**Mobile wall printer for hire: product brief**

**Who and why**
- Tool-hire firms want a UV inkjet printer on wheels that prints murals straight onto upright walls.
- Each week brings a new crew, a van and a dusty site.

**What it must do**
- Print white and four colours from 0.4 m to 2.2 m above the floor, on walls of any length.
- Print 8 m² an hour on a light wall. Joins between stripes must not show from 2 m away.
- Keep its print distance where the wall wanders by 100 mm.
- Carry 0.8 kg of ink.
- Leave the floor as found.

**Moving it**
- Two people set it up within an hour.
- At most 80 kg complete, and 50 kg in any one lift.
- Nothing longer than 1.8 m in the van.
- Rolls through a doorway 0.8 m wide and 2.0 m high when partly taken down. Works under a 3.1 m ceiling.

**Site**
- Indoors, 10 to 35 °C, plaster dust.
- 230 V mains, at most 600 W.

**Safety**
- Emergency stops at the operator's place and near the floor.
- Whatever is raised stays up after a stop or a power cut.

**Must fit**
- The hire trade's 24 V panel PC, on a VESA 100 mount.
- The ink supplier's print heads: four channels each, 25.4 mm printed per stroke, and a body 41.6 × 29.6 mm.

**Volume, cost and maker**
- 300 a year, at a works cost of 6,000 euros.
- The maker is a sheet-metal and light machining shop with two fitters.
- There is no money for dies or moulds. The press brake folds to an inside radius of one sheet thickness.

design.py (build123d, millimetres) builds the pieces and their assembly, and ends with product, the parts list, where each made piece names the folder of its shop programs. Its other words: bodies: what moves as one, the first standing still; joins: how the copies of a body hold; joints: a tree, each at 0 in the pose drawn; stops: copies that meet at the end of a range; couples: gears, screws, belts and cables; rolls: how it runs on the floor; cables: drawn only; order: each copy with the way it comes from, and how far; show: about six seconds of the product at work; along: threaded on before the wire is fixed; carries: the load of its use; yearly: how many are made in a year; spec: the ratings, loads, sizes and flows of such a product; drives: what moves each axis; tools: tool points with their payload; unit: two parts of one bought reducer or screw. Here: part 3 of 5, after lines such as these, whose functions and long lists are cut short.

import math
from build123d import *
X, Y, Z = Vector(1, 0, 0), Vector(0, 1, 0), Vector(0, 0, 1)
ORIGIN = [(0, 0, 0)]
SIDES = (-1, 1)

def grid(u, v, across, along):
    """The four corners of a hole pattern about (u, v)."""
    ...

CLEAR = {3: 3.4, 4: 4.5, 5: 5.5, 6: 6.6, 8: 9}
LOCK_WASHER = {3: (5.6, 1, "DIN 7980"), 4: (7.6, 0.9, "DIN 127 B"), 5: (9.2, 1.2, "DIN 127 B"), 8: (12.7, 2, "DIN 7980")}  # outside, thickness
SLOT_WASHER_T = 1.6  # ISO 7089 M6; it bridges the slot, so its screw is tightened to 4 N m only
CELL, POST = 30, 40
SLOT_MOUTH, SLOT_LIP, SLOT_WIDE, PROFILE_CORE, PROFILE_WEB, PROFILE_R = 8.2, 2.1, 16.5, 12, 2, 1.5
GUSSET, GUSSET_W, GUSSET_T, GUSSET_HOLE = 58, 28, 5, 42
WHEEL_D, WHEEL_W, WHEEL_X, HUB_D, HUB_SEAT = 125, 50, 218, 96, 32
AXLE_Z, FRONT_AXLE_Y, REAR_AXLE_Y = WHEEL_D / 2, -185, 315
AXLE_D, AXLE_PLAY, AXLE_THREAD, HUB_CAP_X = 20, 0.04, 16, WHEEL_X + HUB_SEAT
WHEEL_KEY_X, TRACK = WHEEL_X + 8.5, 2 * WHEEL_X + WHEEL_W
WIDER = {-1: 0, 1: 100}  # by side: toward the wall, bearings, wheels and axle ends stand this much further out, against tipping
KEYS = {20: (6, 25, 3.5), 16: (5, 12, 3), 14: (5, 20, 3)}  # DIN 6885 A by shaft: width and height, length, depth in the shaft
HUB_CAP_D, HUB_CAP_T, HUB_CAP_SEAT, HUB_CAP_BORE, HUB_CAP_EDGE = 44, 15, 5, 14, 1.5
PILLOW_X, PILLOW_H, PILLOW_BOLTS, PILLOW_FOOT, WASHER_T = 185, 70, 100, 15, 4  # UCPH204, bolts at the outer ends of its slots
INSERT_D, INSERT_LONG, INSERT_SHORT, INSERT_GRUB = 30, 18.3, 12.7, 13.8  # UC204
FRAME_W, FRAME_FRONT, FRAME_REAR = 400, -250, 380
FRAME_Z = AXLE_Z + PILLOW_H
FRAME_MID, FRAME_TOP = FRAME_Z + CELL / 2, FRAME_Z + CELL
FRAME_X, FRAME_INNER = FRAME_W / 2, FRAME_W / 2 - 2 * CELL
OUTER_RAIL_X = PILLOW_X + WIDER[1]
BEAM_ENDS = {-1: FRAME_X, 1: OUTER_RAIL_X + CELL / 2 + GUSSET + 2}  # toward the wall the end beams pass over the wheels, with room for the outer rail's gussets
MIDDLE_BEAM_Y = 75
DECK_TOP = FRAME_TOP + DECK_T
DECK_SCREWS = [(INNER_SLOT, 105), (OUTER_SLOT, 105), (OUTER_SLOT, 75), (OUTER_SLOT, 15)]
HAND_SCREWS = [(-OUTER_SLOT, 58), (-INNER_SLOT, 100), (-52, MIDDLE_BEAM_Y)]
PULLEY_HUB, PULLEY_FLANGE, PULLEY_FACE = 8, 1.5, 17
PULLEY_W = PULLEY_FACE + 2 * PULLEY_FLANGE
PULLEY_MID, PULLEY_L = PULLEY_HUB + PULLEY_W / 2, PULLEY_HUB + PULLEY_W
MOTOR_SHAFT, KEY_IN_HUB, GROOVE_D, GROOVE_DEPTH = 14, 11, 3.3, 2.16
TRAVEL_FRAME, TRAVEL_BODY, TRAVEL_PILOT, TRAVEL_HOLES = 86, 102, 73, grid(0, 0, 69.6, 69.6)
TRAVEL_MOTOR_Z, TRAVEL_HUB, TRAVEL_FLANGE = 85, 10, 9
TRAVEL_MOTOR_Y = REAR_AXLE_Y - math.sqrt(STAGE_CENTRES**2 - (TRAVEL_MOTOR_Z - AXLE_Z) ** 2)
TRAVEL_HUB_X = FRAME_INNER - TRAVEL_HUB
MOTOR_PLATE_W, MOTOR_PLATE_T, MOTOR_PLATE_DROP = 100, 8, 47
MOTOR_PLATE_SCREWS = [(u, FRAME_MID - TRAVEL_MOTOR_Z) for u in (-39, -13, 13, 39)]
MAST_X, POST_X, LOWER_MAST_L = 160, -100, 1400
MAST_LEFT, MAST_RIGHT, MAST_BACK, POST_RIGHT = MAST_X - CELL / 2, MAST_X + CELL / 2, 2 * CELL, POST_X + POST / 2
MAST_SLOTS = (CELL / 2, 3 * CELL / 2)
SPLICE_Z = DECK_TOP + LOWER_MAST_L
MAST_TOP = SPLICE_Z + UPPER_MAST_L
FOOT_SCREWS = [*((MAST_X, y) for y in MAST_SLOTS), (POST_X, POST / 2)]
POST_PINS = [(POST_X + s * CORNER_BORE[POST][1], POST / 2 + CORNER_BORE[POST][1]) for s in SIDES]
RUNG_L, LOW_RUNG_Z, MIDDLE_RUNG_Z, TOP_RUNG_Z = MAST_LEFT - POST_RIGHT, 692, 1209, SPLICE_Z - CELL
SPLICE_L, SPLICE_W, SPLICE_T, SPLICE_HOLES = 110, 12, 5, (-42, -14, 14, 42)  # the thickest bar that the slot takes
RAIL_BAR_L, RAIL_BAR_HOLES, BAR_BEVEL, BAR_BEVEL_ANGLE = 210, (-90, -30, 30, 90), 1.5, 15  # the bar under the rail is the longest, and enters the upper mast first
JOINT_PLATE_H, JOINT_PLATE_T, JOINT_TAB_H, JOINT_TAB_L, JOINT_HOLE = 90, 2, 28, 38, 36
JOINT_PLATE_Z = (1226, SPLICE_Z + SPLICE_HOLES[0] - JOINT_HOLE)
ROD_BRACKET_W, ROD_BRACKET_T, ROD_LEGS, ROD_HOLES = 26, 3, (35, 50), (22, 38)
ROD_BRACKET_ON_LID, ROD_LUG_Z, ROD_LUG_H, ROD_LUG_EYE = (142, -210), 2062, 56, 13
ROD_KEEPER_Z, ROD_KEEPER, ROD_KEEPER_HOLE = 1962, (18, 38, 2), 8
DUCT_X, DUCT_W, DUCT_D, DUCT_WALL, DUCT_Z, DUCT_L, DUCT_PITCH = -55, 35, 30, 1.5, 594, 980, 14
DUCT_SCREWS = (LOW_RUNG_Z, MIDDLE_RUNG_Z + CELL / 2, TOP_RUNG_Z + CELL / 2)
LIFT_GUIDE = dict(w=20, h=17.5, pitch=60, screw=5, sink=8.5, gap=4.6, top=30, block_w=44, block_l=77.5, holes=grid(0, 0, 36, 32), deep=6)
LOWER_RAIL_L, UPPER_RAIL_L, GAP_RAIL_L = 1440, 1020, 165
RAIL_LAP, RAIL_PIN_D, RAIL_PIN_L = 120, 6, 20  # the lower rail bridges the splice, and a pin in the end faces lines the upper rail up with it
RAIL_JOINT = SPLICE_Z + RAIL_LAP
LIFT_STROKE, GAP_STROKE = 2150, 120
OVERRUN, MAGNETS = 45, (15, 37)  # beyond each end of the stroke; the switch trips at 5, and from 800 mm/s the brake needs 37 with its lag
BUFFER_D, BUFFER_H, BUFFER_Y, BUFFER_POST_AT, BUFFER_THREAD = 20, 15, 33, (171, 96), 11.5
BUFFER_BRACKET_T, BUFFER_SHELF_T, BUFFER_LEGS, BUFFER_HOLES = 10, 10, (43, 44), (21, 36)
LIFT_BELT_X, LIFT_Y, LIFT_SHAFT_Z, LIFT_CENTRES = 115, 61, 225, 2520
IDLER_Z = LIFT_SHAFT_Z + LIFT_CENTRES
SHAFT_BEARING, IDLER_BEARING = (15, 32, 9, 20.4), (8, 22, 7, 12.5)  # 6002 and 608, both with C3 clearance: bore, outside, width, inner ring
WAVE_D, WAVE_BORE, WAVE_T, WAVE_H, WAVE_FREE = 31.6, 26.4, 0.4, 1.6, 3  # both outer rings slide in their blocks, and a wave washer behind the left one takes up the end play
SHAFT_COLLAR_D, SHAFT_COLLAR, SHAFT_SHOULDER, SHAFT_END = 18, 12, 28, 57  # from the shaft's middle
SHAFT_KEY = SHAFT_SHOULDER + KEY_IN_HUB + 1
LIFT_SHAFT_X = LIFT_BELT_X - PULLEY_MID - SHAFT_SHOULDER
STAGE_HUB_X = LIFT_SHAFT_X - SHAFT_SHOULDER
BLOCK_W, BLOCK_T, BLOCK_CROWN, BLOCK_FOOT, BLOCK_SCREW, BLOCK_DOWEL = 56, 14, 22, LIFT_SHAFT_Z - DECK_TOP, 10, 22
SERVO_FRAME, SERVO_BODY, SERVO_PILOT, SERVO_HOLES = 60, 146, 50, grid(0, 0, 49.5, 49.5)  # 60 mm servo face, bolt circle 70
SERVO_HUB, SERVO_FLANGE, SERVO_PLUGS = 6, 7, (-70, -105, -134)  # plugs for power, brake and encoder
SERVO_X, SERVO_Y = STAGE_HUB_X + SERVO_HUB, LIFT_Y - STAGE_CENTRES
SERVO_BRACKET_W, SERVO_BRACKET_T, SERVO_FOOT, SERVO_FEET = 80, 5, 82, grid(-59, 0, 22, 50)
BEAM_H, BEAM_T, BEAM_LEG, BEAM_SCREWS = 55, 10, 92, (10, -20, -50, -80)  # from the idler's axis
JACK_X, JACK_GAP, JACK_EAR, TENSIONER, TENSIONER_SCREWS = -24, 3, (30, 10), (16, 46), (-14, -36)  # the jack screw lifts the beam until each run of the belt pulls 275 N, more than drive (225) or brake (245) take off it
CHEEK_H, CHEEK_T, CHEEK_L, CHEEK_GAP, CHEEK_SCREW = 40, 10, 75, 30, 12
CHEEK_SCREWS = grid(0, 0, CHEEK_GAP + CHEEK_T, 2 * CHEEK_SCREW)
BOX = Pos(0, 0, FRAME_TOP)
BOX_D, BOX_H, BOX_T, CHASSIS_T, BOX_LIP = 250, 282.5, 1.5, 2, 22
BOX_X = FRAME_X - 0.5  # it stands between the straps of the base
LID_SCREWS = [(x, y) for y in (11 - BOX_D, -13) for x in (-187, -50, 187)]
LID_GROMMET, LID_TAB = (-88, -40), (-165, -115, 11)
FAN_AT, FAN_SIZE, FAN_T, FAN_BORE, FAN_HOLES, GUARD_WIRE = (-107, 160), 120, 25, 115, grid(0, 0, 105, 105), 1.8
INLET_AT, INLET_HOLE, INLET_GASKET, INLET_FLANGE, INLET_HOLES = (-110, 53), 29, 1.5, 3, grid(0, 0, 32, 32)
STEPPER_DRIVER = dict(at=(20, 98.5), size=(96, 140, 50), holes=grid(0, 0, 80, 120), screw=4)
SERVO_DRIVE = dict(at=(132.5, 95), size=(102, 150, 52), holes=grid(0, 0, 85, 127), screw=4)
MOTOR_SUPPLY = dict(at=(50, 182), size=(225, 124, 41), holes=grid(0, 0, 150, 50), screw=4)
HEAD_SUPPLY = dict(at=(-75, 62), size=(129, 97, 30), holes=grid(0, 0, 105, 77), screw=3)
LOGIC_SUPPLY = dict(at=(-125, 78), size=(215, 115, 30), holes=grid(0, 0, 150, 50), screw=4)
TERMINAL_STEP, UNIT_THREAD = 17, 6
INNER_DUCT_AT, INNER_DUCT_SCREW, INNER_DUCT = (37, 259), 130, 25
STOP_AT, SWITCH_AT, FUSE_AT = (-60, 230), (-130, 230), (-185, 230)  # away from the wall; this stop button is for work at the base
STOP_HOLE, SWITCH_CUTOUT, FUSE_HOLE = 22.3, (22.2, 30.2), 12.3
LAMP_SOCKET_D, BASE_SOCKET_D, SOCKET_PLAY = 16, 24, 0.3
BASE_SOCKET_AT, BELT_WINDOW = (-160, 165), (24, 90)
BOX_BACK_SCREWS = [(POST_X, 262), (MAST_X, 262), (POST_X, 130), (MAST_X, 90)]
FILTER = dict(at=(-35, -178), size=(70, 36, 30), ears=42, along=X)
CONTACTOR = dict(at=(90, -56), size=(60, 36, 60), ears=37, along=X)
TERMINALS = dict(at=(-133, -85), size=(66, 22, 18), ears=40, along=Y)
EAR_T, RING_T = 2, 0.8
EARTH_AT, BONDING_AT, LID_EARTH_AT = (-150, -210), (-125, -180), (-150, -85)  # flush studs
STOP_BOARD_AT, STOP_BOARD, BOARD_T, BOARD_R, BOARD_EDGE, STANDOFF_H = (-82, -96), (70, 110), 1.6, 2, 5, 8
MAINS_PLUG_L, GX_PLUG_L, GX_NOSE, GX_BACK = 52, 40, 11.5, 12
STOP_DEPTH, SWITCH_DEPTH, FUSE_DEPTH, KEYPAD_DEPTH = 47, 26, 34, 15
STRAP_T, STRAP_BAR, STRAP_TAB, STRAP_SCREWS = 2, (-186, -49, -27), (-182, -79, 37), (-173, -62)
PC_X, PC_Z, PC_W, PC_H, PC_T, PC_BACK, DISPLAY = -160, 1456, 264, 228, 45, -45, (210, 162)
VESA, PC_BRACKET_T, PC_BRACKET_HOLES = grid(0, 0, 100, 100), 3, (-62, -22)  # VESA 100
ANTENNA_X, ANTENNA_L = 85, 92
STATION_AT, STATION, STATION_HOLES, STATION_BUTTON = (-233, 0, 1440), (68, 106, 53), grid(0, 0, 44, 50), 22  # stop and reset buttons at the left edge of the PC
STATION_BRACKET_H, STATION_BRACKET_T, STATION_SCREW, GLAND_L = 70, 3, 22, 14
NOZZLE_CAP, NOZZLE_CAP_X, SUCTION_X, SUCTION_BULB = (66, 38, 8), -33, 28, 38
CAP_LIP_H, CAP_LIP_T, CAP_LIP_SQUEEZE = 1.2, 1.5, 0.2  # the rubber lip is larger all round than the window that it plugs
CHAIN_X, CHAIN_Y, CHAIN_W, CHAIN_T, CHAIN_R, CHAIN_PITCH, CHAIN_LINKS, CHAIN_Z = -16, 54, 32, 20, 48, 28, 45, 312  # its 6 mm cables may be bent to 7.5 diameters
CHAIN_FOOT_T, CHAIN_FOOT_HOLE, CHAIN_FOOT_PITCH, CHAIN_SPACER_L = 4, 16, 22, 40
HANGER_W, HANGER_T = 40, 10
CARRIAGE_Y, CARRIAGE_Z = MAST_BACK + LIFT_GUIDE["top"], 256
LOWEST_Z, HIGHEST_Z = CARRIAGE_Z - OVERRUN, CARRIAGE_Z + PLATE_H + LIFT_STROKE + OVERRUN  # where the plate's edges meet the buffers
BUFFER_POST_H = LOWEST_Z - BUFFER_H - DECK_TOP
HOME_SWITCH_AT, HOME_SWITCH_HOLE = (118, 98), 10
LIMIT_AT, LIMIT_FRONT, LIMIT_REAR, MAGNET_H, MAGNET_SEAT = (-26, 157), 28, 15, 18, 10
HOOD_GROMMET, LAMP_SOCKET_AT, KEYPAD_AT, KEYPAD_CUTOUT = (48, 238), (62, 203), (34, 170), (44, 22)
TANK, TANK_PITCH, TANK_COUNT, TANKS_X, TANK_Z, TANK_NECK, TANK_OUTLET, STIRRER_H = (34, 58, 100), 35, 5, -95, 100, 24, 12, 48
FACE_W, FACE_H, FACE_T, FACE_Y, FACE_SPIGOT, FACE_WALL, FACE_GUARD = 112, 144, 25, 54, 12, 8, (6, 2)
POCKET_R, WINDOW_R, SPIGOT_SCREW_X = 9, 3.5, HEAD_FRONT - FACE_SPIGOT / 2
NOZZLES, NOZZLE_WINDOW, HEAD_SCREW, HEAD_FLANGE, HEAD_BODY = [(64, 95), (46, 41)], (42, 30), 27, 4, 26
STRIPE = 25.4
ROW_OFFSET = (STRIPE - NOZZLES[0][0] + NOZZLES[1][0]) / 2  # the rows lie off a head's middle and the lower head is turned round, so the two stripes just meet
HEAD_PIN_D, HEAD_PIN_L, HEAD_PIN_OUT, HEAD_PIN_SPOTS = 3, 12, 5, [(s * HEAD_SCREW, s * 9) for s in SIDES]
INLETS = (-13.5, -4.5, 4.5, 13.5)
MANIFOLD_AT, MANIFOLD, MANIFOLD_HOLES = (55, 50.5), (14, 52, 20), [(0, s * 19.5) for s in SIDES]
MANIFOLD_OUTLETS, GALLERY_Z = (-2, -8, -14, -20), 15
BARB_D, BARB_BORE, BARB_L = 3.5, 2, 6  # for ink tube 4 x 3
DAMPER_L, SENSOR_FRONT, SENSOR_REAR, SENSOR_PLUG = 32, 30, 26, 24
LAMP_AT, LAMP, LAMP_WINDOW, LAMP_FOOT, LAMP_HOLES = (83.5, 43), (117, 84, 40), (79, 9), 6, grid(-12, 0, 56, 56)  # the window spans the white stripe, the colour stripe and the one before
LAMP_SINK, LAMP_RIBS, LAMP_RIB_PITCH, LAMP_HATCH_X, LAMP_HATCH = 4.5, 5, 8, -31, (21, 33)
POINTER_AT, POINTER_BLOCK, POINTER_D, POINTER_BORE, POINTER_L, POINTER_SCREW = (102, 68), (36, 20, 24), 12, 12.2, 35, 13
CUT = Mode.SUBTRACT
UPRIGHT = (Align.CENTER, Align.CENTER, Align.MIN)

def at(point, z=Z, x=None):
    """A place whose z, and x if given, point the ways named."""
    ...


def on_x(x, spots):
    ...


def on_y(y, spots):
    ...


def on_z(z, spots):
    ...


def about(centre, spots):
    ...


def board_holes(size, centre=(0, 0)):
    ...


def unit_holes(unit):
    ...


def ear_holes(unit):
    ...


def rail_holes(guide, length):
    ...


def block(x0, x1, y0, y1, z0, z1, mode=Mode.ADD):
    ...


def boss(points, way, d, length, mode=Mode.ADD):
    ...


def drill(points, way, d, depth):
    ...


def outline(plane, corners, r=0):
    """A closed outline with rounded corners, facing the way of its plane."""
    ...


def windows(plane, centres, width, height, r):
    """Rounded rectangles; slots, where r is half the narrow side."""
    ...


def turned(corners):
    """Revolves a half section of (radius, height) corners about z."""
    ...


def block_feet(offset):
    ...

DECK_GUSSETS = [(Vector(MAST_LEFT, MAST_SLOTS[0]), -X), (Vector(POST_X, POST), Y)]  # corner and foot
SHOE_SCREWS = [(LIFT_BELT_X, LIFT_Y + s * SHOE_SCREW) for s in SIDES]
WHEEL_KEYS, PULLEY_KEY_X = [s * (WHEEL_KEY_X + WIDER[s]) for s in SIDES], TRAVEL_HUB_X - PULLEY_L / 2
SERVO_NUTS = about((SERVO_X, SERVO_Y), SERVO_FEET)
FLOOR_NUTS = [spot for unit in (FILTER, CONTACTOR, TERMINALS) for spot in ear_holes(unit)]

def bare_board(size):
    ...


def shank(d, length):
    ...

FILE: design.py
def make_chain_end(links):
    """An end bracket of the energy chain, and the links that always hang straight under it."""
    half, side, length = CHAIN_T / 2, CHAIN_W / 2, links * CHAIN_PITCH
    pins = [-CHAIN_PITCH * (k + 1) for k in range(links)]
    with BuildPart() as chain:
        block(-side, side, -half, half, -length, 0)
        block(5 - side, side - 5, 2.5 - half, half - 2.5, -length, 0, CUT)
        extrude(windows(Plane.YZ, [(half, z) for z in pins], 16, 8, 4), side, both=True, mode=CUT)
        with Locations(*[(0, -half, z) for z in pins]):
            Box(CHAIN_W - 10, 6, 2, mode=CUT)
        block(-side, side, -half - CHAIN_FOOT_T, -half, -14, CHAIN_FOOT_HOLE + 8)
        drill([(s * CHAIN_FOOT_PITCH / 2, -half, CHAIN_FOOT_HOLE) for s in SIDES], -Y, CLEAR[4], CHAIN_FOOT_T)
    return chain.part


def make_wire_duct():
    """It lies on its side, with the cover toward +x."""
    t, half, screws = DUCT_WALL, DUCT_W / 2, [z - DUCT_Z for z in DUCT_SCREWS]
    slots = [DUCT_PITCH * (k + 0.5) for k in range(DUCT_L // DUCT_PITCH)]
    with BuildPart() as duct:
        block(-half, half, -DUCT_D, 0, 0, DUCT_L)
        block(half - 6, half + 1, -DUCT_D - 1, 0, 0, DUCT_L)
        block(t - half, half - t, t - DUCT_D, -t, 0, DUCT_L, CUT)
        with Locations(*[(-2, -DUCT_D, z) for z in slots], *[(-2, 0, z) for z in slots if all(abs(z - screw) > 12 for screw in screws)]):
            Box(20, 2 * t, 6, mode=CUT)
        drill([(0, 0, z) for z in screws], -Y, CLEAR[5], t)
        drill([(0, -DUCT_D, z) for z in screws], Y, 10.5, t)
    return duct.part


# ---------------------------------------------------------------- bought electrics


def make_inner_duct():
    t, half, length = DUCT_WALL, INNER_DUCT / 2, INNER_DUCT_SCREW + 10
    with BuildPart() as duct:
        block(-length, length, -half, half, 0, INNER_DUCT)
        block(-length, length, t - half, half - t, t, INNER_DUCT, CUT)
        with Locations(*[(DUCT_PITCH * (k + 0.5) - length, 0, 6) for k in range(2 * length // DUCT_PITCH)]):
            Box(7, INNER_DUCT, INNER_DUCT, align=UPRIGHT, mode=CUT)
        drill([(s * INNER_DUCT_SCREW, 0, 0) for s in SIDES], Z, CLEAR[4], t)
    return duct.part


def make_supply(unit):
    """A perforated case with its screw terminals on a step at the +x end."""
    length, width, height = unit["size"]
    end = length / 2
    with BuildPart() as supply:
        Box(length, width, height, align=UPRIGHT)
        block(end - TERMINAL_STEP, end, 2 - width / 2, width / 2 - 2, height / 2, height, CUT)
        boss([(end - TERMINAL_STEP / 2, 9.5 * k, height / 2) for k in range(-3, 4)], Z, 6.5, 3)
        extrude(windows(Plane.XY.offset(height), [(12 * k - 8, 0) for k in range(-3, 4)], 4, width - 30, 2), -1, mode=CUT)
        drill(on_z(0, unit["holes"]), Z, unit["screw"], UNIT_THREAD)
    return supply.part


def make_drive(unit):
    """A finned base and a case, with the plug strip along its +y edge."""
    width, length, height = unit["size"]
    with BuildPart() as drive:
        Box(width, length, height, align=UPRIGHT)
        with Locations(*[(7 * k, 0, 8) for k in range(-5, 6)]):
            Box(4, length, 12, align=UPRIGHT, mode=CUT)
        for x in (-30, 0, 30):
            block(x - 13, x + 13, length / 2, length / 2 + 10, height - 18, height - 6)
        drill(on_z(0, unit["holes"]), Z, unit["screw"], UNIT_THREAD)
    return drive.part


def make_eared_unit(unit):
    """A case with a screw ear and a row of terminals at each end."""
    length, width, height = unit["size"]
    with BuildPart() as case:
        Box(length, width, height, align=UPRIGHT)
        fillet(case.edges().filter_by(Axis.Z), 2)
        extrude(windows(Plane.XY, ORIGIN, 2 * unit["ears"] + 12, 14, 5), EAR_T)
        drill([(s * unit["ears"], 0, 0) for s in SIDES], Z, CLEAR[4], EAR_T)
        boss(on_z(height, grid(0, 0, length - 16, width / 2)), Z, 7, 2)
    return case.part


def make_fan():
    with BuildPart() as fan:
        extrude(windows(Plane.XY, ORIGIN, FAN_SIZE, FAN_SIZE, 6), FAN_T)
        drill(ORIGIN, Z, FAN_BORE + 1, FAN_T)
        drill(on_z(0, FAN_HOLES), Z, CLEAR[4], FAN_T)
        boss(ORIGIN, Z, 42, FAN_T - 2)
        with PolarLocations(39, 4, 45):
            Box(42, 5, 3, align=UPRIGHT)
        with Locations((0, 0, FAN_T / 2 + 1)), PolarLocations(36, 7):
            Box(38, 22, 1.5, rotation=(40, 0, 0))
    return fan.part


def make_fan_guard():
    wire, eye = GUARD_WIRE, math.hypot(*FAN_HOLES[0])
    with BuildPart() as guard:
        with Locations((0, 0, 1.3 * wire)):
            for ring in range(7):
                Torus(20 + 6.2 * ring, wire / 2 - 0.1)
        boss([(0, 0, wire / 2)], Z, 30, wire)
        for x, y in FAN_HOLES:
            way = Vector(x, y).normalized()
            boss([way * 10 + Z * (wire / 2)], way, wire - 0.1, eye - 13)
        boss(on_z(0, FAN_HOLES), Z, CLEAR[4] + 2 * wire, wire)
        drill(on_z(0, FAN_HOLES), Z, CLEAR[4], wire)
    return guard.part


def make_mains_socket():
    with BuildPart() as socket:
        turned([(0, -18), (14, -18), (14, 0), (28, 0), (28, INLET_FLANGE), (14, INLET_FLANGE), (14, 20), (11, 20), (11, 6), (0, 6)])
        drill(on_z(0, INLET_HOLES), Z, CLEAR[4], INLET_FLANGE)
    return socket.part


def make_inlet_gasket():
    """With the dust cap on its tether, pulled aside."""
    cap = Vector(-35, 12)
    with BuildPart() as gasket:
        boss(ORIGIN, Z, 62, INLET_GASKET)
        boss([cap], Z, 16, 8)
        boss([cap + Z * 8], Z, 38, 10)
        drill(ORIGIN, Z, INLET_HOLE, INLET_GASKET)
        drill(on_z(0, INLET_HOLES), Z, CLEAR[4], INLET_GASKET)
    return gasket.part


def make_mains_plug():
    with BuildPart() as plug:
        turned([(0, 7), (10.8, 7), (10.8, 20), (14, 20), (14, 9), (17, 9), (17, 23), (13, 25), (13, 33), (15, 34), (15, 40), (10, 43), (10, MAINS_PLUG_L), (0, MAINS_PLUG_L)])
        extrude(windows(Plane.XY.offset(MAINS_PLUG_L - 8), ORIGIN, 30, 10, 3), 7)
    return plug.part


def make_round_socket(d):
    r = d / 2
    with BuildPart() as socket:
        turned([(0, -GX_BACK), (r - 3, -GX_BACK), (r - 3, -7.5), (r, -7.5), (r, -2.5), (r + 1.5, -2.5), (r + 1.5, 0), (r, 0), (r, GX_NOSE), (r - 1.4, GX_NOSE), (r - 1.4, 1), (0, 1)])
    return socket.part

def make_round_plug(d):
    r = d / 2
    with BuildPart() as plug:
        turned([(0, 1.5), (r - 1.55, 1.5), (r - 1.55, GX_NOSE), (r, GX_NOSE), (r, 5.5), (r + 1.5, 5.5), (r + 1.5, 15), (r + 0.5, 15), (r + 0.5, 27), (r - 2.5, 32), (r - 2.5, GX_PLUG_L), (0, GX_PLUG_L)])
    return plug.part


MUSHROOM = [(14.75, 0), (14.75, 11), (11, 11), (11, 23), (20, 26), (20, 35), (14, 39), (0, 39)]
STATION_GLAND = Vector(STATION[0] / 2, -STATION[1] / 3, STATION[2] / 2)


def make_stop_button():
    with BuildPart() as button:
        turned([(0, -16), (11, -16), (11, 0), *MUSHROOM])
    return button.part


def make_stop_station():
    width, length, height = STATION
    with BuildPart() as case:
        extrude(windows(Plane.XY, ORIGIN, width, length, 6), height)
        fillet(case.edges().group_by(Axis.Z)[-1], 3)
        boss([STATION_GLAND], X, 18, GLAND_L)
        drill(on_z(0, STATION_HOLES), Z, 4, 8)
    return case.part


def make_station_button():
    with BuildPart() as button:
        turned([(0, 0), *MUSHROOM])
    return button.part


def make_reset_button():
    with BuildPart() as button:
        turned([(0, 0), *MUSHROOM[:3], (11, 10), (0, 10)])
    return button.part


def make_stop_contacts():
    with BuildPart() as contacts:
        boss([(0, 0, -BOX_T)], -Z, 30, 8)
        block(-15, 15, -19, 19, -STOP_DEPTH, -BOX_T - 8)
        drill(ORIGIN, -Z, 22, 18)
    return contacts.part


def snap_case(cutout, depth):
    """A bezel, and a body with a barbed spring arm on each side."""
    width, height = cutout[0] - 0.2, cutout[1] - 0.2
    edge = width / 2
    extrude(windows(Plane.XY, ORIGIN, width + 4, height + 4, 2), 2)
    extrude(windows(Plane.XY, ORIGIN, width, height, 0.6), -depth)
    for s in SIDES:
        extrude(outline(Plane.XZ, [(s * edge, -BOX_T), (s * (edge + 0.6), -BOX_T), (s * edge, -7)]), 3, both=True)
        block(s * (edge - 2.4), s * (edge - 1), -height / 2, height / 2, -12, 0, CUT)


def make_mains_switch():
    with BuildPart() as switch:
        snap_case(SWITCH_CUTOUT, SWITCH_DEPTH)
        extrude(outline(Plane.YZ, [(-12, 2), (12, 2), (12, 8), (0, 4), (-12, 3)]), 8.5, both=True)
    return switch.part


def make_keypad():
    with BuildPart() as keypad:
        snap_case(KEYPAD_CUTOUT, KEYPAD_DEPTH)
        boss([(14 * k, 0, 2) for k in (-1, 0, 1)], Z, 10, 3)
    return keypad.part


def make_fuse_holder():
    with BuildPart() as holder:
        turned([(0, -FUSE_DEPTH), (5, -FUSE_DEPTH), (5, -12), (6, -12), (6, 0), (8, 0), (8, 3), (6, 3), (6, 11), (0, 11)])
    return holder.part


def make_panel_pc():
    """From the middle of its back; z points at the operator."""
    with BuildPart() as pc:
        extrude(windows(Plane.XY, ORIGIN, PC_W - 12, PC_H - 12, 6), PC_T - 14)
        extrude(windows(Plane.XY.offset(PC_T - 14), ORIGIN, PC_W, PC_H, 9), 14)
        fillet(pc.edges().group_by(Axis.Z)[-1], 2)
        extrude(windows(Plane.XY.offset(PC_T), ORIGIN, *DISPLAY, 1), -2, mode=CUT)
        for s in SIDES:
            boss([(s * (PC_W / 2 - 6), v, 15) for v in (24, 64)], X * s, 6, 1.5)  # the screws of its case
        roots = [(s * ANTENNA_X, PC_H / 2 - 6, 6) for s in SIDES]
        boss(roots, Y, 9, 30)
        boss(roots, Y, 7, ANTENNA_L + 6)
        drill(on_z(0, VESA), Z, 4, 8)
    return pc.part


def make_display():
    with BuildPart() as glass:
        extrude(windows(Plane.XY.offset(PC_T - 2), ORIGIN, DISPLAY[0] - 2, DISPLAY[1] - 2, 1), 1.5)
    return glass.part


def make_keyboard():
    with BuildPart() as keyboard:
        extrude(windows(Plane.XY, ORIGIN, 285, 120, 6), 14)
        with Locations((0, 9, 14)), GridLocations(18.2, 18.2, 15, 5):
            Box(15.5, 15.5, 4, align=UPRIGHT)
        with Locations(*[(18.2 * k, -46, 14) for k in (-7, -6, -5, -4, 3, 4, 5, 6, 7)]):
            Box(15.5, 15.5, 4, align=UPRIGHT)
        with Locations((-9.1, -46, 14)):
            Box(106.5, 15.5, 4, align=UPRIGHT)
    return keyboard.part


def make_mouse():
    with BuildPart() as mouse:
        for z, width, length in ((0, 28, 50), (12, 31, 54), (26, 25, 42), (35, 9, 15)):
            with BuildSketch(Plane.XY.offset(z)):
                Ellipse(width, length)
        loft()
        block(-0.5, 0.5, 8, 54, 22, 35, CUT)
        boss([(-3, 28, 24)], X, 20, 6)
    return mouse.part


def make_bought_board(size):
    """With a socket strip along each long edge and a heat sink in the middle."""
    with BuildPart() as board:
        add(bare_board(size))
        with Locations(*[(0, s * (size[1] / 2 - 6), BOARD_T) for s in SIDES]):
            Box(size[0] - 26, 8, 9, align=UPRIGHT)
        with Locations((0, 0, BOARD_T)), GridLocations(4, 1, 7, 1):
            Box(1.5, 26, 10, align=UPRIGHT)
    return board.part


def make_limit_switch():
    with BuildPart() as switch:
        turned([*shank(12, LIMIT_FRONT), (6, LIMIT_REAR), (0, LIMIT_REAR)])
    return switch.part


def make_home_switch():
    with BuildPart() as switch:
        extrude(windows(Plane.XY, ORIGIN, 2 * HOME_SWITCH_HOLE + 7, 8, 2), 3)
        block(-6, 6, -4, 4, 3, 9)
        drill([(s * HOME_SWITCH_HOLE, 0, 0) for s in SIDES], Z, CLEAR[3], 3)
    return switch.part


def make_ink_tank(stirred=False):
    width, depth, height = TANK
    with BuildPart() as tank:
        extrude(windows(Plane.XY, ORIGIN, width, depth, 5), height)
        chamfer(tank.edges().group_by(Axis.Z)[0], 2)
        boss([(0, 0, height)], Z, TANK_NECK, 18)
        boss(ORIGIN, -Z, 6, TANK_OUTLET - BARB_L)
        boss(ORIGIN, -Z, BARB_D, TANK_OUTLET)
        extrude(windows(Plane.XY.offset(2), ORIGIN, width - 3, depth - 3, 3.5), height - 4, mode=CUT)
        drill([(0, 0, 2)], -Z, BARB_BORE, TANK_OUTLET + 2)
        drill([(10.5, 0, height - 2)], Z, 1, 20)
        if stirred:
            boss([(0, 0, height)], Z, 18, STIRRER_H)
            boss([(0, 0, 12)], Z, 3, height - 12)
            block(-10, 10, -0.75, 0.75, 10, 22)
    return tank.part


def make_print_head():
    """From the floor of the nozzle plate's pocket; z points at the wall."""
    width, height = NOZZLE_WINDOW[0] - 0.4, NOZZLE_WINDOW[1] - 0.4
    with BuildPart() as head:
        extrude(windows(Plane.XY.offset(-HEAD_BODY), ORIGIN, width, height, 3.5), HEAD_BODY + FACE_WALL - 1.5)
        extrude(windows(Plane.XY, ORIGIN, 2 * HEAD_SCREW + 8, height, 3.5), -HEAD_FLANGE)
        drill([(s * HEAD_SCREW, 0, 0) for s in SIDES], -Z, CLEAR[3], HEAD_FLANGE)
        hole, slot = (Vector(spot) for spot in HEAD_PIN_SPOTS)
        drill([hole], -Z, HEAD_PIN_D + 0.01, HEAD_FLANGE)
        extrude(windows(Plane(slot, x_dir=slot, z_dir=Z), ORIGIN, HEAD_PIN_D + 0.6, HEAD_PIN_D + 0.01, (HEAD_PIN_D + 0.01) / 2), -HEAD_FLANGE, mode=CUT)
        boss([(u, 0, -HEAD_BODY) for u in INLETS], -Z, 3.04, 6)
        with Locations((ROW_OFFSET, 0, FACE_WALL - 1.5)), GridLocations(1, 6, 1, 4):
            Box(STRIPE, 0.6, 0.4, mode=CUT)  # the nozzle rows lie across the lift, so one stroke prints a stripe of their length
    return head.part


def make_damper():
    with BuildPart() as damper:
        extrude(windows(Plane.YZ, [(0, DAMPER_L / 2)], 22, DAMPER_L, 4), 4, both=True)
        drill(ORIGIN, Z, 3, 7)
    return damper.part


def make_ink_manifold():
    """One barb in, on its -x side, and four out."""
    width, length, height = MANIFOLD
    outlets = [(0, v) for v in MANIFOLD_OUTLETS]
    with BuildPart() as manifold:
        extrude(windows(Plane.XY, ORIGIN, width, length, 2), height)
        boss(on_z(height, outlets), Z, BARB_D, BARB_L)
        boss([(-width / 2, 0, GALLERY_Z)], -X, BARB_D, BARB_L)
        drill(on_z(0, MANIFOLD_HOLES), Z, 3, 10)
        drill([(0, 2, GALLERY_Z)], -Y, 3, length / 2 - 2)
        drill(on_z(GALLERY_Z, outlets), Z, BARB_BORE, height)
        drill([(0, 0, GALLERY_Z)], -X, BARB_BORE, width)
    return manifold.part


def make_nozzle_cap():
    """Its lip holds it in a window of the nozzle plate, just clear of the head, while the machine is idle."""
    length, width, height = NOZZLE_CAP
    lip, hollow = (windows(Plane.XY, ORIGIN, *(side + 2 * out for side in NOZZLE_WINDOW), WINDOW_R + out) for out in (CAP_LIP_SQUEEZE, CAP_LIP_SQUEEZE - CAP_LIP_T))
    with BuildPart() as cap:
        extrude(windows(Plane.XY.offset(CAP_LIP_H), ORIGIN, length, width, 6), height - CAP_LIP_H)
        extrude(lip, CAP_LIP_H)
        extrude(hollow, 2, mode=CUT)
    return cap.part


def make_suction_tool():
    """Held over a head, its bulb draws ink through tubes, dampers and nozzles, and keeps the waste."""
    (_, width, height), r = NOZZLE_CAP, SUCTION_BULB / 2
    with BuildPart() as tool:
        extrude(windows(Plane.XY, ORIGIN, NOZZLE_WINDOW[0] + 8, width, 6), height)
        boss(ORIGIN, Z, 14, height + 4)
        with Locations((0, 0, height + 2 + r)):
            Sphere(r)
            Sphere(r - 3, mode=CUT)
        extrude(windows(Plane.XY, ORIGIN, *NOZZLE_WINDOW, WINDOW_R), 2, mode=CUT)
        drill(ORIGIN, Z, 3, r)
    return tool.part


def make_uv_lamp():
    """A finned case on four feet; the window is at its +x end."""
    length, width, height = LAMP
    middle, top = LAMP_FOOT + height / 2, LAMP_FOOT + height
    with BuildPart() as lamp:
        block(-length / 2, length / 2, -width / 2, width / 2, LAMP_FOOT, top)
        chamfer(lamp.edges().filter_by(Axis.X), 3)
        boss(on_z(0, LAMP_HOLES), Z, 10, LAMP_FOOT)
        extrude(windows(Plane.XY.offset(top), [(LAMP_HATCH_X, 0)], *LAMP_HATCH, 2), 1.5)
        with Locations(*[(length / 2 - LAMP_RIB_PITCH * (k + 1), 0, top) for k in range(LAMP_RIBS)]):
            Box(LAMP_RIB_PITCH / 2, width - 14, 6, mode=CUT)
        extrude(windows(Plane.YZ.offset(length / 2), [(0, middle)], *LAMP_WINDOW, 1), -2, mode=CUT)
        boss(on_x(length / 2, grid(0, middle, width - 10, height - 12)), X, 5, 1.5)
        drill(on_z(0, LAMP_HOLES), Z, CLEAR[4], top)
        drill(on_z(top, LAMP_HOLES), -Z, 8, LAMP_SINK)
    return lamp.part


def make_lamp_window():
    with BuildPart() as glass:
        extrude(windows(Plane.YZ.offset(LAMP[0] / 2), [(0, LAMP_FOOT + LAMP[2] / 2)], *LAMP_WINDOW, 1), -2)
    return glass.part


def make_gap_sensor():
    with BuildPart() as sensor:
        turned([(0, -SENSOR_REAR), (9, -SENSOR_REAR), (9, SENSOR_FRONT), (7.5, SENSOR_FRONT), (7.5, SENSOR_FRONT - 1), (0, SENSOR_FRONT - 1)])
    return sensor.part


def make_sensor_end():
    end = -SENSOR_REAR - SENSOR_PLUG
    with BuildPart() as cap:
        turned([(0, -SENSOR_REAR), (8.7, -SENSOR_REAR), (8.7, end + 5), (4, end + 3), (4, end), (0, end)])
    return cap.part


def make_pointer():
    with BuildPart() as pointer:
        boss([(0, 0, 5)], -Z, POINTER_D, POINTER_L)
        drill([(0, 0, 5)], -Z, 6, 2)
    return pointer.part


# ---------------------------------------------------------------- where each copy sits, in the order of assembly

PLACES, BODIES, JOINS, GROUPS = {}, {"base": []}, [], []


def triple(vector):
    return [round(value, 4) for value in Vector(vector)]


class Bench:
    """A sub-assembly on one body, laid out in its own frame. A way is the side that a piece comes from; via is the move that brings it there."""

    def __init__(self, name, body="base", frame=Pos()):
        self.name, self.body, self.frame, self.steps = name, body, frame, []

    def place(self, piece, place, body=None):
        PLACES.setdefault(piece, []).append(self.frame * place)
        copy = f"{piece}-{len(PLACES[piece])}"
        BODIES.setdefault(body or self.body, []).append(copy)
        return copy

    def step(self, names, way=None, travel=40, via=None, **how):
        if via:
            how["path"] = [triple(way * travel), triple(via)]
        elif way:
            how.update({"from": triple(way), "travel": travel})
        self.steps.append({"put": names, **how})

    def put(self, piece, places, way=None, travel=40, body=None, join=None, **how):
        names = [self.place(piece, place, body) for place in (places if isinstance(places, list) else [places])]
        self.step(names, way, travel, **how)
        JOINS.extend([name, *join] for name in names if join)
        return names[0]

    def unit(self, parts, place, way=None, travel=40):
        """The parts of one bought unit, each with its body."""
        names = [self.place(piece, place, body) for piece, body in parts.items()]
        self.step(names, way, travel)
        return names

    def take(self, bench, way=None, travel=100):
        GROUPS.append({"group": bench.name, "steps": bench.steps})
        self.step([f"@{bench.name}"], way, travel)

    def screw(self, piece, points, way, body=None, travel=None, **how):
        """Screws, nuts and pins go in along their own axis."""
        length = piece.rpartition("x")[2]
        return self.put(piece, [at(point, way) for point in points], way, travel or (int(length) + 4 if length.isdigit() else 24), body, **how)

    def locked(self, piece, points, way, body=None, **how):
        """A screw or nut on a lock washer."""
        d = int(piece.rpartition("M")[2].partition("x")[0])
        self.screw(f"Lock washer M{d}", points, way, body, **how)
        self.screw(piece, shifted(points, way * LOCK_WASHER[d][1]), way, body, **how)

    def earth(self, point, way, tails, travel):
        """Ring terminals under a locked nut, on a spot that is masked from the powder coat."""
        for k, tail in enumerate(tails):
            self.put("Ring terminal", at(Vector(point) + way * (k * RING_T), way, tail), way, travel)
        self.locked("Nut M4", [Vector(point) + way * (len(tails) * RING_T)], way, travel=travel)

    def turn(self, point, axis, angle):
        return {"at": triple(self.frame.position + Vector(point)), "axis": triple(axis), "angle": angle}

    def slot_nuts(self, d, points, way, along):
        """Hammer nuts drop into the slot under these points of a profile's face, and turn a quarter."""
        for point in points:
            self.put(f"Hammer nut M{d}", at(Vector(point) - way * SLOT_LIP, way, along), way, 10, turn=self.turn(point, way, 90))

    def pulley(self, piece, shaft, point, way, key, body, slide=40):
        """Its hub face lies at the point; the set screw bears on the key."""
        width, _, depth = KEYS[shaft]
        self.put(piece, at(point, way, key), (way * slide).normalized(), abs(slide), body)
        self.screw("Set screw M5x6", [Vector(point) + way * (PULLEY_HUB / 2) + key * (shaft / 2 - depth + width + 6)], key, body)

    def gusset(self, corner, a, b, skew=(0, 0), tapped=False):
        """Legs along a and b; skew is how far each slot lies off the gusset's middle, along y."""
        spots = [(Vector(corner) + leg * GUSSET_HOLE + Y * off, normal, leg) for leg, normal, off in ((a, b, skew[0]), (b, a, skew[1]))]
        for point, normal, leg in spots[tapped:]:
            self.slot_nuts(6, [point], normal, leg)
        self.put("Gusset", at(corner, b, a), a + b)
        for point, normal, _ in spots:
            self.screw("Cap screw M6x12", [point + normal * GUSSET_T], normal, travel=40, via=(-X if a.Y else -Y if b.Z else Z) * GUSSET)


def shifted(points, shift):
    return [Vector(point) + shift for point in points]


TRAVEL_LINE = Vector(0, REAR_AXLE_Y - TRAVEL_MOTOR_Y, AXLE_Z - TRAVEL_MOTOR_Z).normalized()


def build_axle(piece, y, body):
    bench, key = Bench(body, frame=Pos(0, y, AXLE_Z)), X.cross(TRAVEL_LINE)
    bench.put(piece, at((0, 0, 0), X, key), body=body)
    if piece == "Drive axle":
        bench.put("Axle key", at((PULLEY_KEY_X, 0, 0), X, key), key, body=body)
        bench.pulley("Axle pulley", AXLE_D, X * TRAVEL_HUB_X, -X, key, body, -260)
    for s in SIDES:
        out = X * s
        bench.frame = Pos(WIDER[s], y, AXLE_Z)
        bench.unit({"Pillow housing": None, "Pillow insert": body}, at(out * PILLOW_X, -out, Y * -s), out, 100)
        bench.screw("Set screw M6x6", [out * (PILLOW_X - INSERT_GRUB) - Y * (s * ((AXLE_D - AXLE_PLAY) / 2 + 6))], Y * -s, body)
        bench.put("Wheel key", at(out * WHEEL_KEY_X, X, key), key, body=body)
        wheel = body if s > 0 else f"{body} left wheel"
        bench.unit({"Wheel hub": wheel, "Tyre": wheel}, at(out * WHEEL_X, out, key), out)
        bench.put("Hub cap", at(out * HUB_CAP_X, out), out, body=body)
        bench.locked("Cap screw M8x20", [out * (HUB_CAP_X + HUB_CAP_SEAT)], out, body)
    return bench


def build_travel_motor():
    bench = Bench("travel motor", frame=Pos(FRAME_INNER, TRAVEL_MOTOR_Y, TRAVEL_MOTOR_Z))
    case = [bench.place(piece, at((0, 0, 0), -X, -Y)) for piece in ("Travel motor", "Encoder cover")]
    bench.step([*case, bench.place("Travel rotor", at((0, 0, 0), -X, TRAVEL_LINE), "travel rotor")])
    bench.put("Travel motor plate", at((-MOTOR_PLATE_T, 0, 0), X), -X)
    bench.screw("Cap screw M6x16", on_x(TRAVEL_FLANGE, TRAVEL_HOLES), X, travel=TRAVEL_BODY + 20)
    bench.pulley("Small pulley", MOTOR_SHAFT, (-TRAVEL_HUB, 0, 0), -X, TRAVEL_LINE, "travel rotor")
    return bench


MOTOR_PLATE_SPOTS = on_x(FRAME_INNER, about((TRAVEL_MOTOR_Y, TRAVEL_MOTOR_Z), MOTOR_PLATE_SCREWS))


def build_frame():
    bench = Bench("frame")
    front, rear = FRAME_FRONT + 2 * CELL, FRAME_REAR - 2 * CELL
    *in_rail, in_beam = on_z(FRAME_TOP - SLOT_LIP, HAND_SCREWS)
    bench.put("Middle beam", at((-FRAME_INNER, MIDDLE_BEAM_Y, FRAME_MID), X, Z))
    bench.put("Knob nut", at(in_beam), -X, FRAME_INNER)
    for s in SIDES:
        bench.put("Side rail", at((s * (FRAME_X - CELL), front, FRAME_MID), Y, Z), X * s)
        bench.gusset((s * FRAME_INNER, MIDDLE_BEAM_Y - CELL / 2, FRAME_MID), X * -s, -Y)
    bench.put("Outer rail", at((OUTER_RAIL_X, front, FRAME_MID), Y, Z), X)
    bench.put("Knob nut", [at(spot, Z, Y) for spot in in_rail], Y, rear)
    for y, axle, out in ((front, FRONT_AXLE_Y, -Y), (rear, REAR_AXLE_Y, Y)):
        middle, over, bolt = Vector(0, y, FRAME_MID) + out * CELL, Vector(0, axle, FRAME_Z + SLOT_LIP), out * (PILLOW_BOLTS / 2)
        bench.put("Sliding nut", [at(over - bolt + X * (s * (PILLOW_X + WIDER[s])), -Z, Y) for s in SIDES], out, 70)
        beam = bench.put("End beam", at(middle - X * FRAME_X, X, Z), out)
        for s in SIDES:
            bench.gusset((s * FRAME_INNER, y, FRAME_MID), X * -s, -out)
            bearing = PILLOW_X + WIDER[s]
            bench.put("Sliding nut", at(over + bolt + X * (s * bearing), -Z), X * s, BEAM_ENDS[s] - bearing + 25)
            bench.put("End cap", at(middle + X * (s * BEAM_ENDS[s]), X * s, Z), X * s, join=(beam, "press"))
        bench.gusset((OUTER_RAIL_X + CELL / 2, y, FRAME_MID), X, -out)
    bench.slot_nuts(6, MOTOR_PLATE_SPOTS, -X, Y)
    return bench


def build_lift_shaft():
    body = "lift shaft"
    bench = Bench(body, frame=Pos(LIFT_SHAFT_X, LIFT_Y, LIFT_SHAFT_Z))
    shaft = bench.put("Lift shaft", at((0, 0, 0), X, Z), body=body)
    for s, pulley in zip(SIDES, ("Lift stage pulley", "Small pulley")):
        out = X * s
        inner, _ = bench.unit({"Shaft bearing inner": body, "Shaft bearing outer": None}, at(out * SHAFT_COLLAR, out), out, 50)
        JOINS.append([inner, shaft, "press"])
        if s < 0:
            bench.put("Wave washer", at(out * (SHAFT_COLLAR + SHAFT_BEARING[2]), out), out, 50)
        bench.put("Bearing block", at(out * SHAFT_COLLAR - X * (WAVE_H / 2), -out, Y * -s), out, 50)
        bench.put("Shaft key", at(out * SHAFT_KEY, X, Z), Z, body=body)
        bench.pulley(pulley, MOTOR_SHAFT, out * SHAFT_SHOULDER, out, Z, body)
    return bench


def screw_rail(bench, heights):
    bench.screw("Cap screw M5x16", [(MAST_X, MAST_BACK + LIFT_GUIDE["h"] - LIFT_GUIDE["sink"], z) for z in heights], Y)


def fit_rail(bench, piece, length, middle):
    """On hammer nuts at every second hole, but for those over the rail bar."""
    heights = [middle + u for u in rail_holes(LIFT_GUIDE, length)[::2] if abs(middle + u - SPLICE_Z) > RAIL_BAR_L / 2]
    bench.slot_nuts(5, [(MAST_X, MAST_BACK, z) for z in heights], Y, Z)
    rail = bench.put(piece, at((MAST_X, MAST_BACK, middle), Y, Z), Y)
    screw_rail(bench, heights)
    return rail


def fit_magnets(bench, lift, s):
    """Two in a row keep the limit switch tripped all the way to the buffer: north pole outward below the stroke (-1), south above it (1)."""
    spots = [(MAST_LEFT, MAST_SLOTS[1], CARRIAGE_Z + LIMIT_AT[1] + lift + s * u) for u in MAGNETS]
    bench.slot_nuts(6, spots, -X, Z)
    bench.screw("Limit magnet", spots, -X)
    bench.screw("Cap screw M6x16", shifted(spots, -X * MAGNET_SEAT), -X)


def build_lower_mast():
    bench = Bench("lower mast")
    deck = bench.put("Deck", Pos(0, 0, FRAME_TOP))
    bench.screw("Dowel 8x20", on_z(FRAME_TOP, POST_PINS), Z, join=(deck, "press"))
    bench.screw("Dowel 4x16", on_z(DECK_TOP - 8, block_feet(BLOCK_DOWEL)), Z, join=(deck, "press"))
    bench.screw("Cap screw M5x16", on_z(DECK_TOP, DECK_SCREWS), Z)
    bench.screw("Deck pin", on_z(FRAME_TOP, DECK_SCREWS), -Z)
    bench.put("Belt keeper", at((LIFT_BELT_X, LIFT_Y, LIFT_SHAFT_Z), X), Z)
    bench.screw("Countersunk screw M4x20", on_z(FRAME_TOP, SHOE_SCREWS), -Z)
    bench.put("Buffer post", Pos(*BUFFER_POST_AT, DECK_TOP), Z)
    bench.screw("Countersunk screw M6x20", [(*BUFFER_POST_AT, FRAME_TOP)], -Z)
    bench.screw("Buffer", [(*BUFFER_POST_AT, DECK_TOP + BUFFER_POST_H)], Z)
    bench.put("Lower mast", Pos(MAST_X, CELL, DECK_TOP), Z)
    post = bench.put("Post", Pos(POST_X, POST / 2, DECK_TOP), Z)
    bench.screw("Countersunk screw M8x30", on_z(FRAME_TOP, FOOT_SCREWS), -Z)
    bench.put("Post cap", Pos(POST_X, POST / 2, SPLICE_Z), Z, join=(post, "press"))
    for corner, foot in DECK_GUSSETS:
        bench.gusset(corner + Z * DECK_TOP, foot, Z, tapped=True)
    for piece, z, slot, face in (("Low rung", LOW_RUNG_Z, POST / 2, POST / 2), ("Rung", MIDDLE_RUNG_Z, CELL / 2, CELL), ("Rung", TOP_RUNG_Z, CELL / 2, -CELL)):
        bench.put(piece, at((POST_RIGHT, slot, z), X), -Y, 60)
        for x, inward, upright in ((POST_RIGHT, X, POST / 2), (MAST_LEFT, -X, MAST_SLOTS[0])):
            y = (slot + upright) / 2
            bench.gusset((x, y, z + face), inward, Z * math.copysign(1, face), (slot - y, upright - y))
    bench.take(build_lift_shaft(), Z, 30)
    bench.screw("Countersunk screw M6x20", on_z(FRAME_TOP, block_feet(BLOCK_SCREW)), -Z)
    fit_magnets(bench, 0, -1)
    rail = fit_rail(bench, "Lower rail", LOWER_RAIL_L, RAIL_JOINT - LOWER_RAIL_L / 2)
    bench.put("Rail bar", at((MAST_X, MAST_BACK - SLOT_LIP, SPLICE_Z), Y, Z), Z, RAIL_LAP)
    screw_rail(bench, [SPLICE_Z + u for u in RAIL_BAR_HOLES[:2]])
    bench.screw("Rail pin", [(MAST_X, MAST_BACK + LIFT_GUIDE["h"] / 2, RAIL_JOINT - RAIL_PIN_L / 2)], Z, join=(rail, "press"))
    hanger = [(CHAIN_X, CELL, TOP_RUNG_Z + s * CELL / 2) for s in SIDES]
    bench.slot_nuts(6, hanger, Y, X)
    bench.put("Chain hanger", at((CHAIN_X, CELL, TOP_RUNG_Z), Y, -X), Y)
    bench.screw("Countersunk screw M6x16", shifted(hanger, Y * HANGER_T), Y)
    return bench


def build_idler():
    body = "idler"
    wheel = Bench(body, frame=Pos(LIFT_BELT_X, LIFT_Y, IDLER_Z))
    idler = wheel.put("Idler", at((-PULLEY_W / 2, 0, 0), X, Z), body=body)
    for s in SIDES:
        _, outer = wheel.unit({"Idler bearing inner": None, "Idler bearing outer": body}, at(X * (s * PULLEY_W / 2), X * -s), X * s)
        JOINS.append([outer, idler, "press"])
    bench = Bench("top beam", frame=wheel.frame)
    bench.put("Top beam", at((0, -LIFT_Y, 0), -Y))
    for s, piece in zip(SIDES, ("Reamed cheek", "Tapped cheek")):
        bench.put(piece, at(X * (s * (CHEEK_GAP / 2 + CHEEK_T)), X * s), Y)
    bench.screw("Cap screw M5x20", on_y(-LIFT_Y - BEAM_T, CHEEK_SCREWS), -Y)
    bench.take(wheel, Y, 40)
    bench.put("Idler spacer", [at(X * (s * PULLEY_W / 2), X * s) for s in SIDES], Y)
    bench.put("Shoulder screw", at(-X * (CHEEK_GAP / 2 + CHEEK_T), -X), -X, 55)
    return bench


def build_upper_mast():
    bench = Bench("upper mast")
    mast = bench.put("Upper mast", Pos(MAST_X, CELL, SPLICE_Z))
    seat = Vector(MAST_X, MAST_BACK, HIGHEST_Z + BUFFER_H)
    spots = [seat + Z * z for z in BUFFER_HOLES]
    bench.slot_nuts(6, spots, Y, Z)
    bench.put("Buffer bracket", at(seat - X * (BUFFER_D / 2), -X, Y), Y)
    bench.screw("Cap screw M6x16", shifted(spots, Y * BUFFER_BRACKET_T), Y)
    bench.screw("Buffer", [seat + Y * BUFFER_Y], -Z)
    bench.put("End cap", Pos(MAST_X, CELL, MAST_TOP), Z, join=(mast, "press"))
    fit_magnets(bench, LIFT_STROKE, 1)
    fit_rail(bench, "Upper rail", UPPER_RAIL_L, RAIL_JOINT + UPPER_RAIL_L / 2)  # its screws are tightened once it sits on the pin
    beam, heel = [(MAST_X, 0, IDLER_Z + v) for v in BEAM_SCREWS], IDLER_Z - BEAM_LEG
    jack = [(MAST_X, 0, heel - JACK_GAP + v) for v in TENSIONER_SCREWS]
    bracket, keeper = [(MAST_X, 0, ROD_LUG_Z + ROD_HOLES[1])], [(MAST_X, 0, ROD_KEEPER_Z + s * ROD_KEEPER_HOLE) for s in SIDES]
    bench.slot_nuts(6, beam + jack + bracket + keeper, -Y, Z)
    bench.take(build_idler(), -Y)
    bench.put("Tension block", at((MAST_X, 0, heel - JACK_GAP), -Y), -Y)
    bench.screw("Cap screw M6x16", shifted(beam + jack, -Y * BEAM_T), -Y)
    tip = Vector(MAST_X + JACK_X, -BEAM_T / 2, heel)
    bench.screw("Nut M5", [tip - Z * (JACK_GAP + JACK_EAR[1])], -Z)
    bench.screw("Cap screw M5x25", [tip - Z * 25], -Z)
    bench.put("Rod lug", Pos(MAST_X, 0, ROD_LUG_Z), -Y)
    bench.screw("Cap screw M6x10", shifted(bracket, -Y * ROD_BRACKET_T), -Y)
    eye = [(MAST_RIGHT, -ROD_HOLES[0], ROD_LUG_Z + ROD_LUG_EYE)]
    bench.screw("Cap screw M6x16", eye, X)
    bench.screw("Nut M6", shifted(eye, -X * ROD_BRACKET_T), -X)
    bench.put("Rod keeper", at((MAST_X, 0, ROD_KEEPER_Z), -Y), -Y)
    bench.screw("Cap screw M6x10", shifted(keeper, -Y * ROD_KEEPER[2]), -Y)
    return bench


def splice_mast(bench):
    """Four bars in the slots, fast in the lower mast before the upper one comes, and a tee plate round the corner at the splice and at the middle rung."""
    low, high = ([(MAST_RIGHT, MAST_SLOTS[0], z + s * JOINT_HOLE) for s in SIDES] for z in JOINT_PLATE_Z)
    bars = [(Vector(MAST_X, 0, SPLICE_Z), -Y), (Vector(MAST_LEFT, MAST_SLOTS[1], SPLICE_Z), -X), *((Vector(MAST_RIGHT, y, SPLICE_Z), X) for y in MAST_SLOTS)]

    def fasten(face, out, holes):
        spots = [face + Z * u for u in holes if face + Z * u != Vector(high[1])]
        if out == X:
            bench.screw("Slot washer", spots, X)
            bench.screw("Cap screw M6x10", shifted(spots, X * SLOT_WASHER_T), X)
        else:
            bench.screw("Set screw M6x8", shifted(spots, out * (8 - (CELL - PROFILE_CORE) / 2)), out)

    for face, out in bars:
        bench.put("Splice bar", at(face - out * SLOT_LIP, out, Z), Z, 60)
        fasten(face, out, SPLICE_HOLES[:2])
    bench.take(build_upper_mast(), Z, RAIL_LAP + RAIL_PIN_L)
    screw_rail(bench, [SPLICE_Z + u for u in RAIL_BAR_HOLES[2:]])
    for face, out in bars:
        fasten(face, out, SPLICE_HOLES[2:])
    bench.slot_nuts(6, low + high[:1], X, Z)
    bench.put("Joint plate", [Pos(MAST_RIGHT, 0, z) for z in JOINT_PLATE_Z], X - Y)
    bench.screw("Cap screw M6x10", shifted(low + high, X * JOINT_PLATE_T), X)


def fit_round_socket(bench, piece, d, point, out, t, via):
    """From inside a wall of thickness t, with its nut outside."""
    bench.put(piece, at(point, out), -out, 40, via=via)
    bench.screw(f"Nut M{d}", [Vector(point) + out * t], out)


THROUGH_TOP = Z * (BOX_H + 20)

def build_box():
    bench = Bench("drive box", frame=BOX)
    front, left, floor, up = BOX_T - BOX_D, BOX_T - BOX_X, CHASSIS_T, THROUGH_TOP
    chassis = bench.put("Box chassis", Pos())
    bench.screw("Clinch nut M4", on_z(0, FLOOR_NUTS) + on_z(BOX_H - CHASSIS_T, LID_SCREWS[3:]), -Z, join=(chassis, "press"))
    bench.screw("Clinch nut M5", on_z(0, SERVO_NUTS), -Z, join=(chassis, "press"))
    pillars = board_holes(STOP_BOARD, STOP_BOARD_AT)
    bench.put("Clinch standoff", [Pos(*spot) for spot in pillars], -Z, join=(chassis, "press"))
    bench.put("Earth stud", [Pos(*EARTH_AT), Pos(*BONDING_AT)], -Z, join=(chassis, "press"))
    walls = Bench("box shell", frame=BOX)
    shell = walls.put("Box shell", Pos(), join=(chassis, "weld"))
    walls.screw("Clinch nut M4", on_z(BOX_H - BOX_T, LID_SCREWS[:3]), -Z, join=(shell, "press"))
    bench.take(walls, -Y, BOX_D + 10)

    (y, z), (length, _, height) = LOGIC_SUPPLY["at"], LOGIC_SUPPLY["size"]
    bench.put("Logic supply", at((left, y, z), X), -Y, 15, via=up, turn=bench.turn((left + height, y + length / 2, z), Z, 45))
    bench.locked("Button screw M4x6", on_x(-BOX_X, unit_holes(LOGIC_SUPPLY)), -X)  # screws may enter the large supplies by 4, the small one by 2
    bench.earth((*EARTH_AT, floor), Z, [X], up.Z)
    bench.earth((*BONDING_AT, floor), Z, [X, Y], up.Z)
    fan, inlet, duct = about(FAN_AT, FAN_HOLES), about(INLET_AT, INLET_HOLES), about(INNER_DUCT_AT, [(s * INNER_DUCT_SCREW, 0) for s in SIDES])
    bench.screw("Inlet gasket", on_y(-BOX_D, [INLET_AT]), -Y)
    bench.screw("Mains socket", on_y(-BOX_D - INLET_GASKET, [INLET_AT]), -Y)
    bench.screw("Button screw M4x12", on_y(-BOX_D - INLET_GASKET - INLET_FLANGE, inlet), -Y)
    bench.screw("Nut M4", on_y(front, inlet), Y, via=up)
    for piece, unit in (("Stepper driver", STEPPER_DRIVER), ("Servo drive", SERVO_DRIVE)):
        bench.put(piece, at(on_y(front, [unit["at"]])[0], Y, -X), Y, 24, via=up)
        bench.screw("Button screw M4x6", on_y(-BOX_D, unit_holes(unit)), -Y)
    bench.put("Head supply", at(on_y(-CHASSIS_T, [HEAD_SUPPLY["at"]])[0], -Y, -X), -Y, 24, via=up)
    for piece, unit in (("Mains filter", FILTER), ("Contactor", CONTACTOR), ("Terminal block", TERMINALS)):
        bench.put(piece, at((*unit["at"], floor), Z, unit["along"]), Z, up.Z)
        bench.screw("Button screw M4x8", on_z(floor + EAR_T, ear_holes(unit)), Z, travel=up.Z)
    bench.put("Stop board", Pos(*STOP_BOARD_AT, STANDOFF_H), Z, up.Z)
    bench.screw("Button screw M3x6", on_z(STANDOFF_H + BOARD_T, pillars), Z, travel=up.Z)
    bench.put("Motor supply", at(on_y(-CHASSIS_T, [MOTOR_SUPPLY["at"]])[0], -Y, -X), -Y, 24, via=up)
    for piece, unit in (("Cap screw M3x5", HEAD_SUPPLY), ("Button screw M4x6", MOTOR_SUPPLY)):
        bench.locked(piece, on_y(0, unit_holes(unit)), Y)
    bench.screw("Fan", on_y(front, [FAN_AT]), Y, via=up)
    bench.screw("Fan guard", on_y(-BOX_D, [FAN_AT]), -Y)
    bench.screw("Button screw M4x35", on_y(-BOX_D - GUARD_WIRE, fan), -Y)
    bench.screw("Nut M4", on_y(front + FAN_T, fan), Y, via=up)
    bench.screw("Inner duct", on_y(front, [INNER_DUCT_AT]), Y, via=up)
    bench.screw("Button screw M4x8", on_y(-BOX_D, duct), -Y)
    bench.screw("Nut M4", on_y(front + DUCT_WALL, duct), Y, travel=30, via=up)
    fit_round_socket(bench, "Base socket", BASE_SOCKET_D, on_y(-CHASSIS_T, [BASE_SOCKET_AT])[0], Y, CHASSIS_T, up)
    return bench


def fit_switches(line):
    bench = Bench("switches", frame=BOX)
    bench.steps = line.steps
    bench.screw("Stop button", [(-BOX_X, *STOP_AT)], -X)
    bench.put("Stop contacts", at((-BOX_X, *STOP_AT), -X), X, 20, via=THROUGH_TOP)
    bench.put("Mains switch", at((-BOX_X, *SWITCH_AT), -X), -X, join=("Box shell-1", "snap"))
    bench.put("Fuse holder", at((-BOX_X, *FUSE_AT), -X), -X)
    bench.put("Nut M12", at((BOX_T - BOX_X, *FUSE_AT), X), X, via=THROUGH_TOP)


def build_servo():
    bench = Bench("lift motor", frame=Pos(SERVO_X, SERVO_Y, LIFT_SHAFT_Z))
    bench.unit({"Lift motor": None, "Lift rotor": "lift rotor"}, at((0, 0, 0), -X, Z))
    bench.put("Servo bracket", Pos(0, 0, FRAME_TOP + CHASSIS_T - LIFT_SHAFT_Z), -X)
    bench.screw("Cap screw M5x12", on_x(SERVO_FLANGE, SERVO_HOLES), X, travel=SERVO_BODY + 20)
    bench.pulley("Small pulley", MOTOR_SHAFT, (-SERVO_HUB, 0, 0), -X, Z, "lift rotor")
    return bench


def build_lid():
    bench = Bench("lid", frame=BOX * Pos(0, 0, BOX_H))
    (x, y), t = ROD_BRACKET_ON_LID, ROD_BRACKET_T
    lid = bench.put("Box lid", Pos())
    bench.put("Earth stud", at((*LID_EARTH_AT, BOX_T), -Z), Z, join=(lid, "press"))
    bench.earth((*LID_EARTH_AT, 0), -Z, [X], 20)
    bench.put("Grommet", Pos(*LID_GROMMET), Z, 10)
    bench.put("Rod bracket", at((x, y, BOX_T), Z, -X), Z)
    bench.screw("Cap screw M6x12", [(x - ROD_HOLES[0], y, BOX_T + t)], Z)
    bench.screw("Nut M6", [(x - ROD_HOLES[0], y, 0)], -Z)
    bench.screw("Cap screw M6x16", [(x - t, y, BOX_T + ROD_HOLES[1])], -X)
    bench.screw("Nut M6", [(x, y, BOX_T + ROD_HOLES[1])], X)
    return bench


def fit_box(bench):
    for s in SIDES:
        spots = [(s * FRAME_X, y, FRAME_MID) for y in STRAP_SCREWS]
        bench.slot_nuts(6, spots, X * s, Y)
        bench.put("Box strap", BOX * Pos(s * (FRAME_X + STRAP_T / 2), 0, 0), X * s)
        bench.screw("Cap screw M6x10", shifted(spots, X * (s * STRAP_T)), X * s)
    back = on_y(0, about((0, FRAME_TOP), BOX_BACK_SCREWS))
    bench.slot_nuts(6, back, -Y, Z)
    bench.take(build_box(), Z - Y * 0.1, 45)
    bench.screw("Cap screw M6x10", shifted(back, -Y * CHASSIS_T), -Y, travel=60, via=THROUGH_TOP)
    bench.take(build_servo(), Z, 300)
    bench.put("Stage belt", at((STAGE_HUB_X - PULLEY_MID, SERVO_Y, LIFT_SHAFT_Z), X), in_place="threaded")  # endless: passed through the window and slipped over the pulleys
    bench.locked("Cap screw M5x12", on_z(FRAME_TOP + CHASSIS_T + SERVO_BRACKET_T, SERVO_NUTS), Z)
    fit_switches(bench)
    bench.take(build_lid(), Z, 40)
    bench.screw("Button screw M4x8", on_z(FRAME_TOP + BOX_H + BOX_T, LID_SCREWS), Z)
    bench.put("Base plug", BOX * at(on_y(-CHASSIS_T, [BASE_SOCKET_AT])[0], Y), Y)
    bench.put("Mains plug", BOX * at(on_y(-BOX_D - INLET_GASKET, [INLET_AT])[0], -Y), -Y)
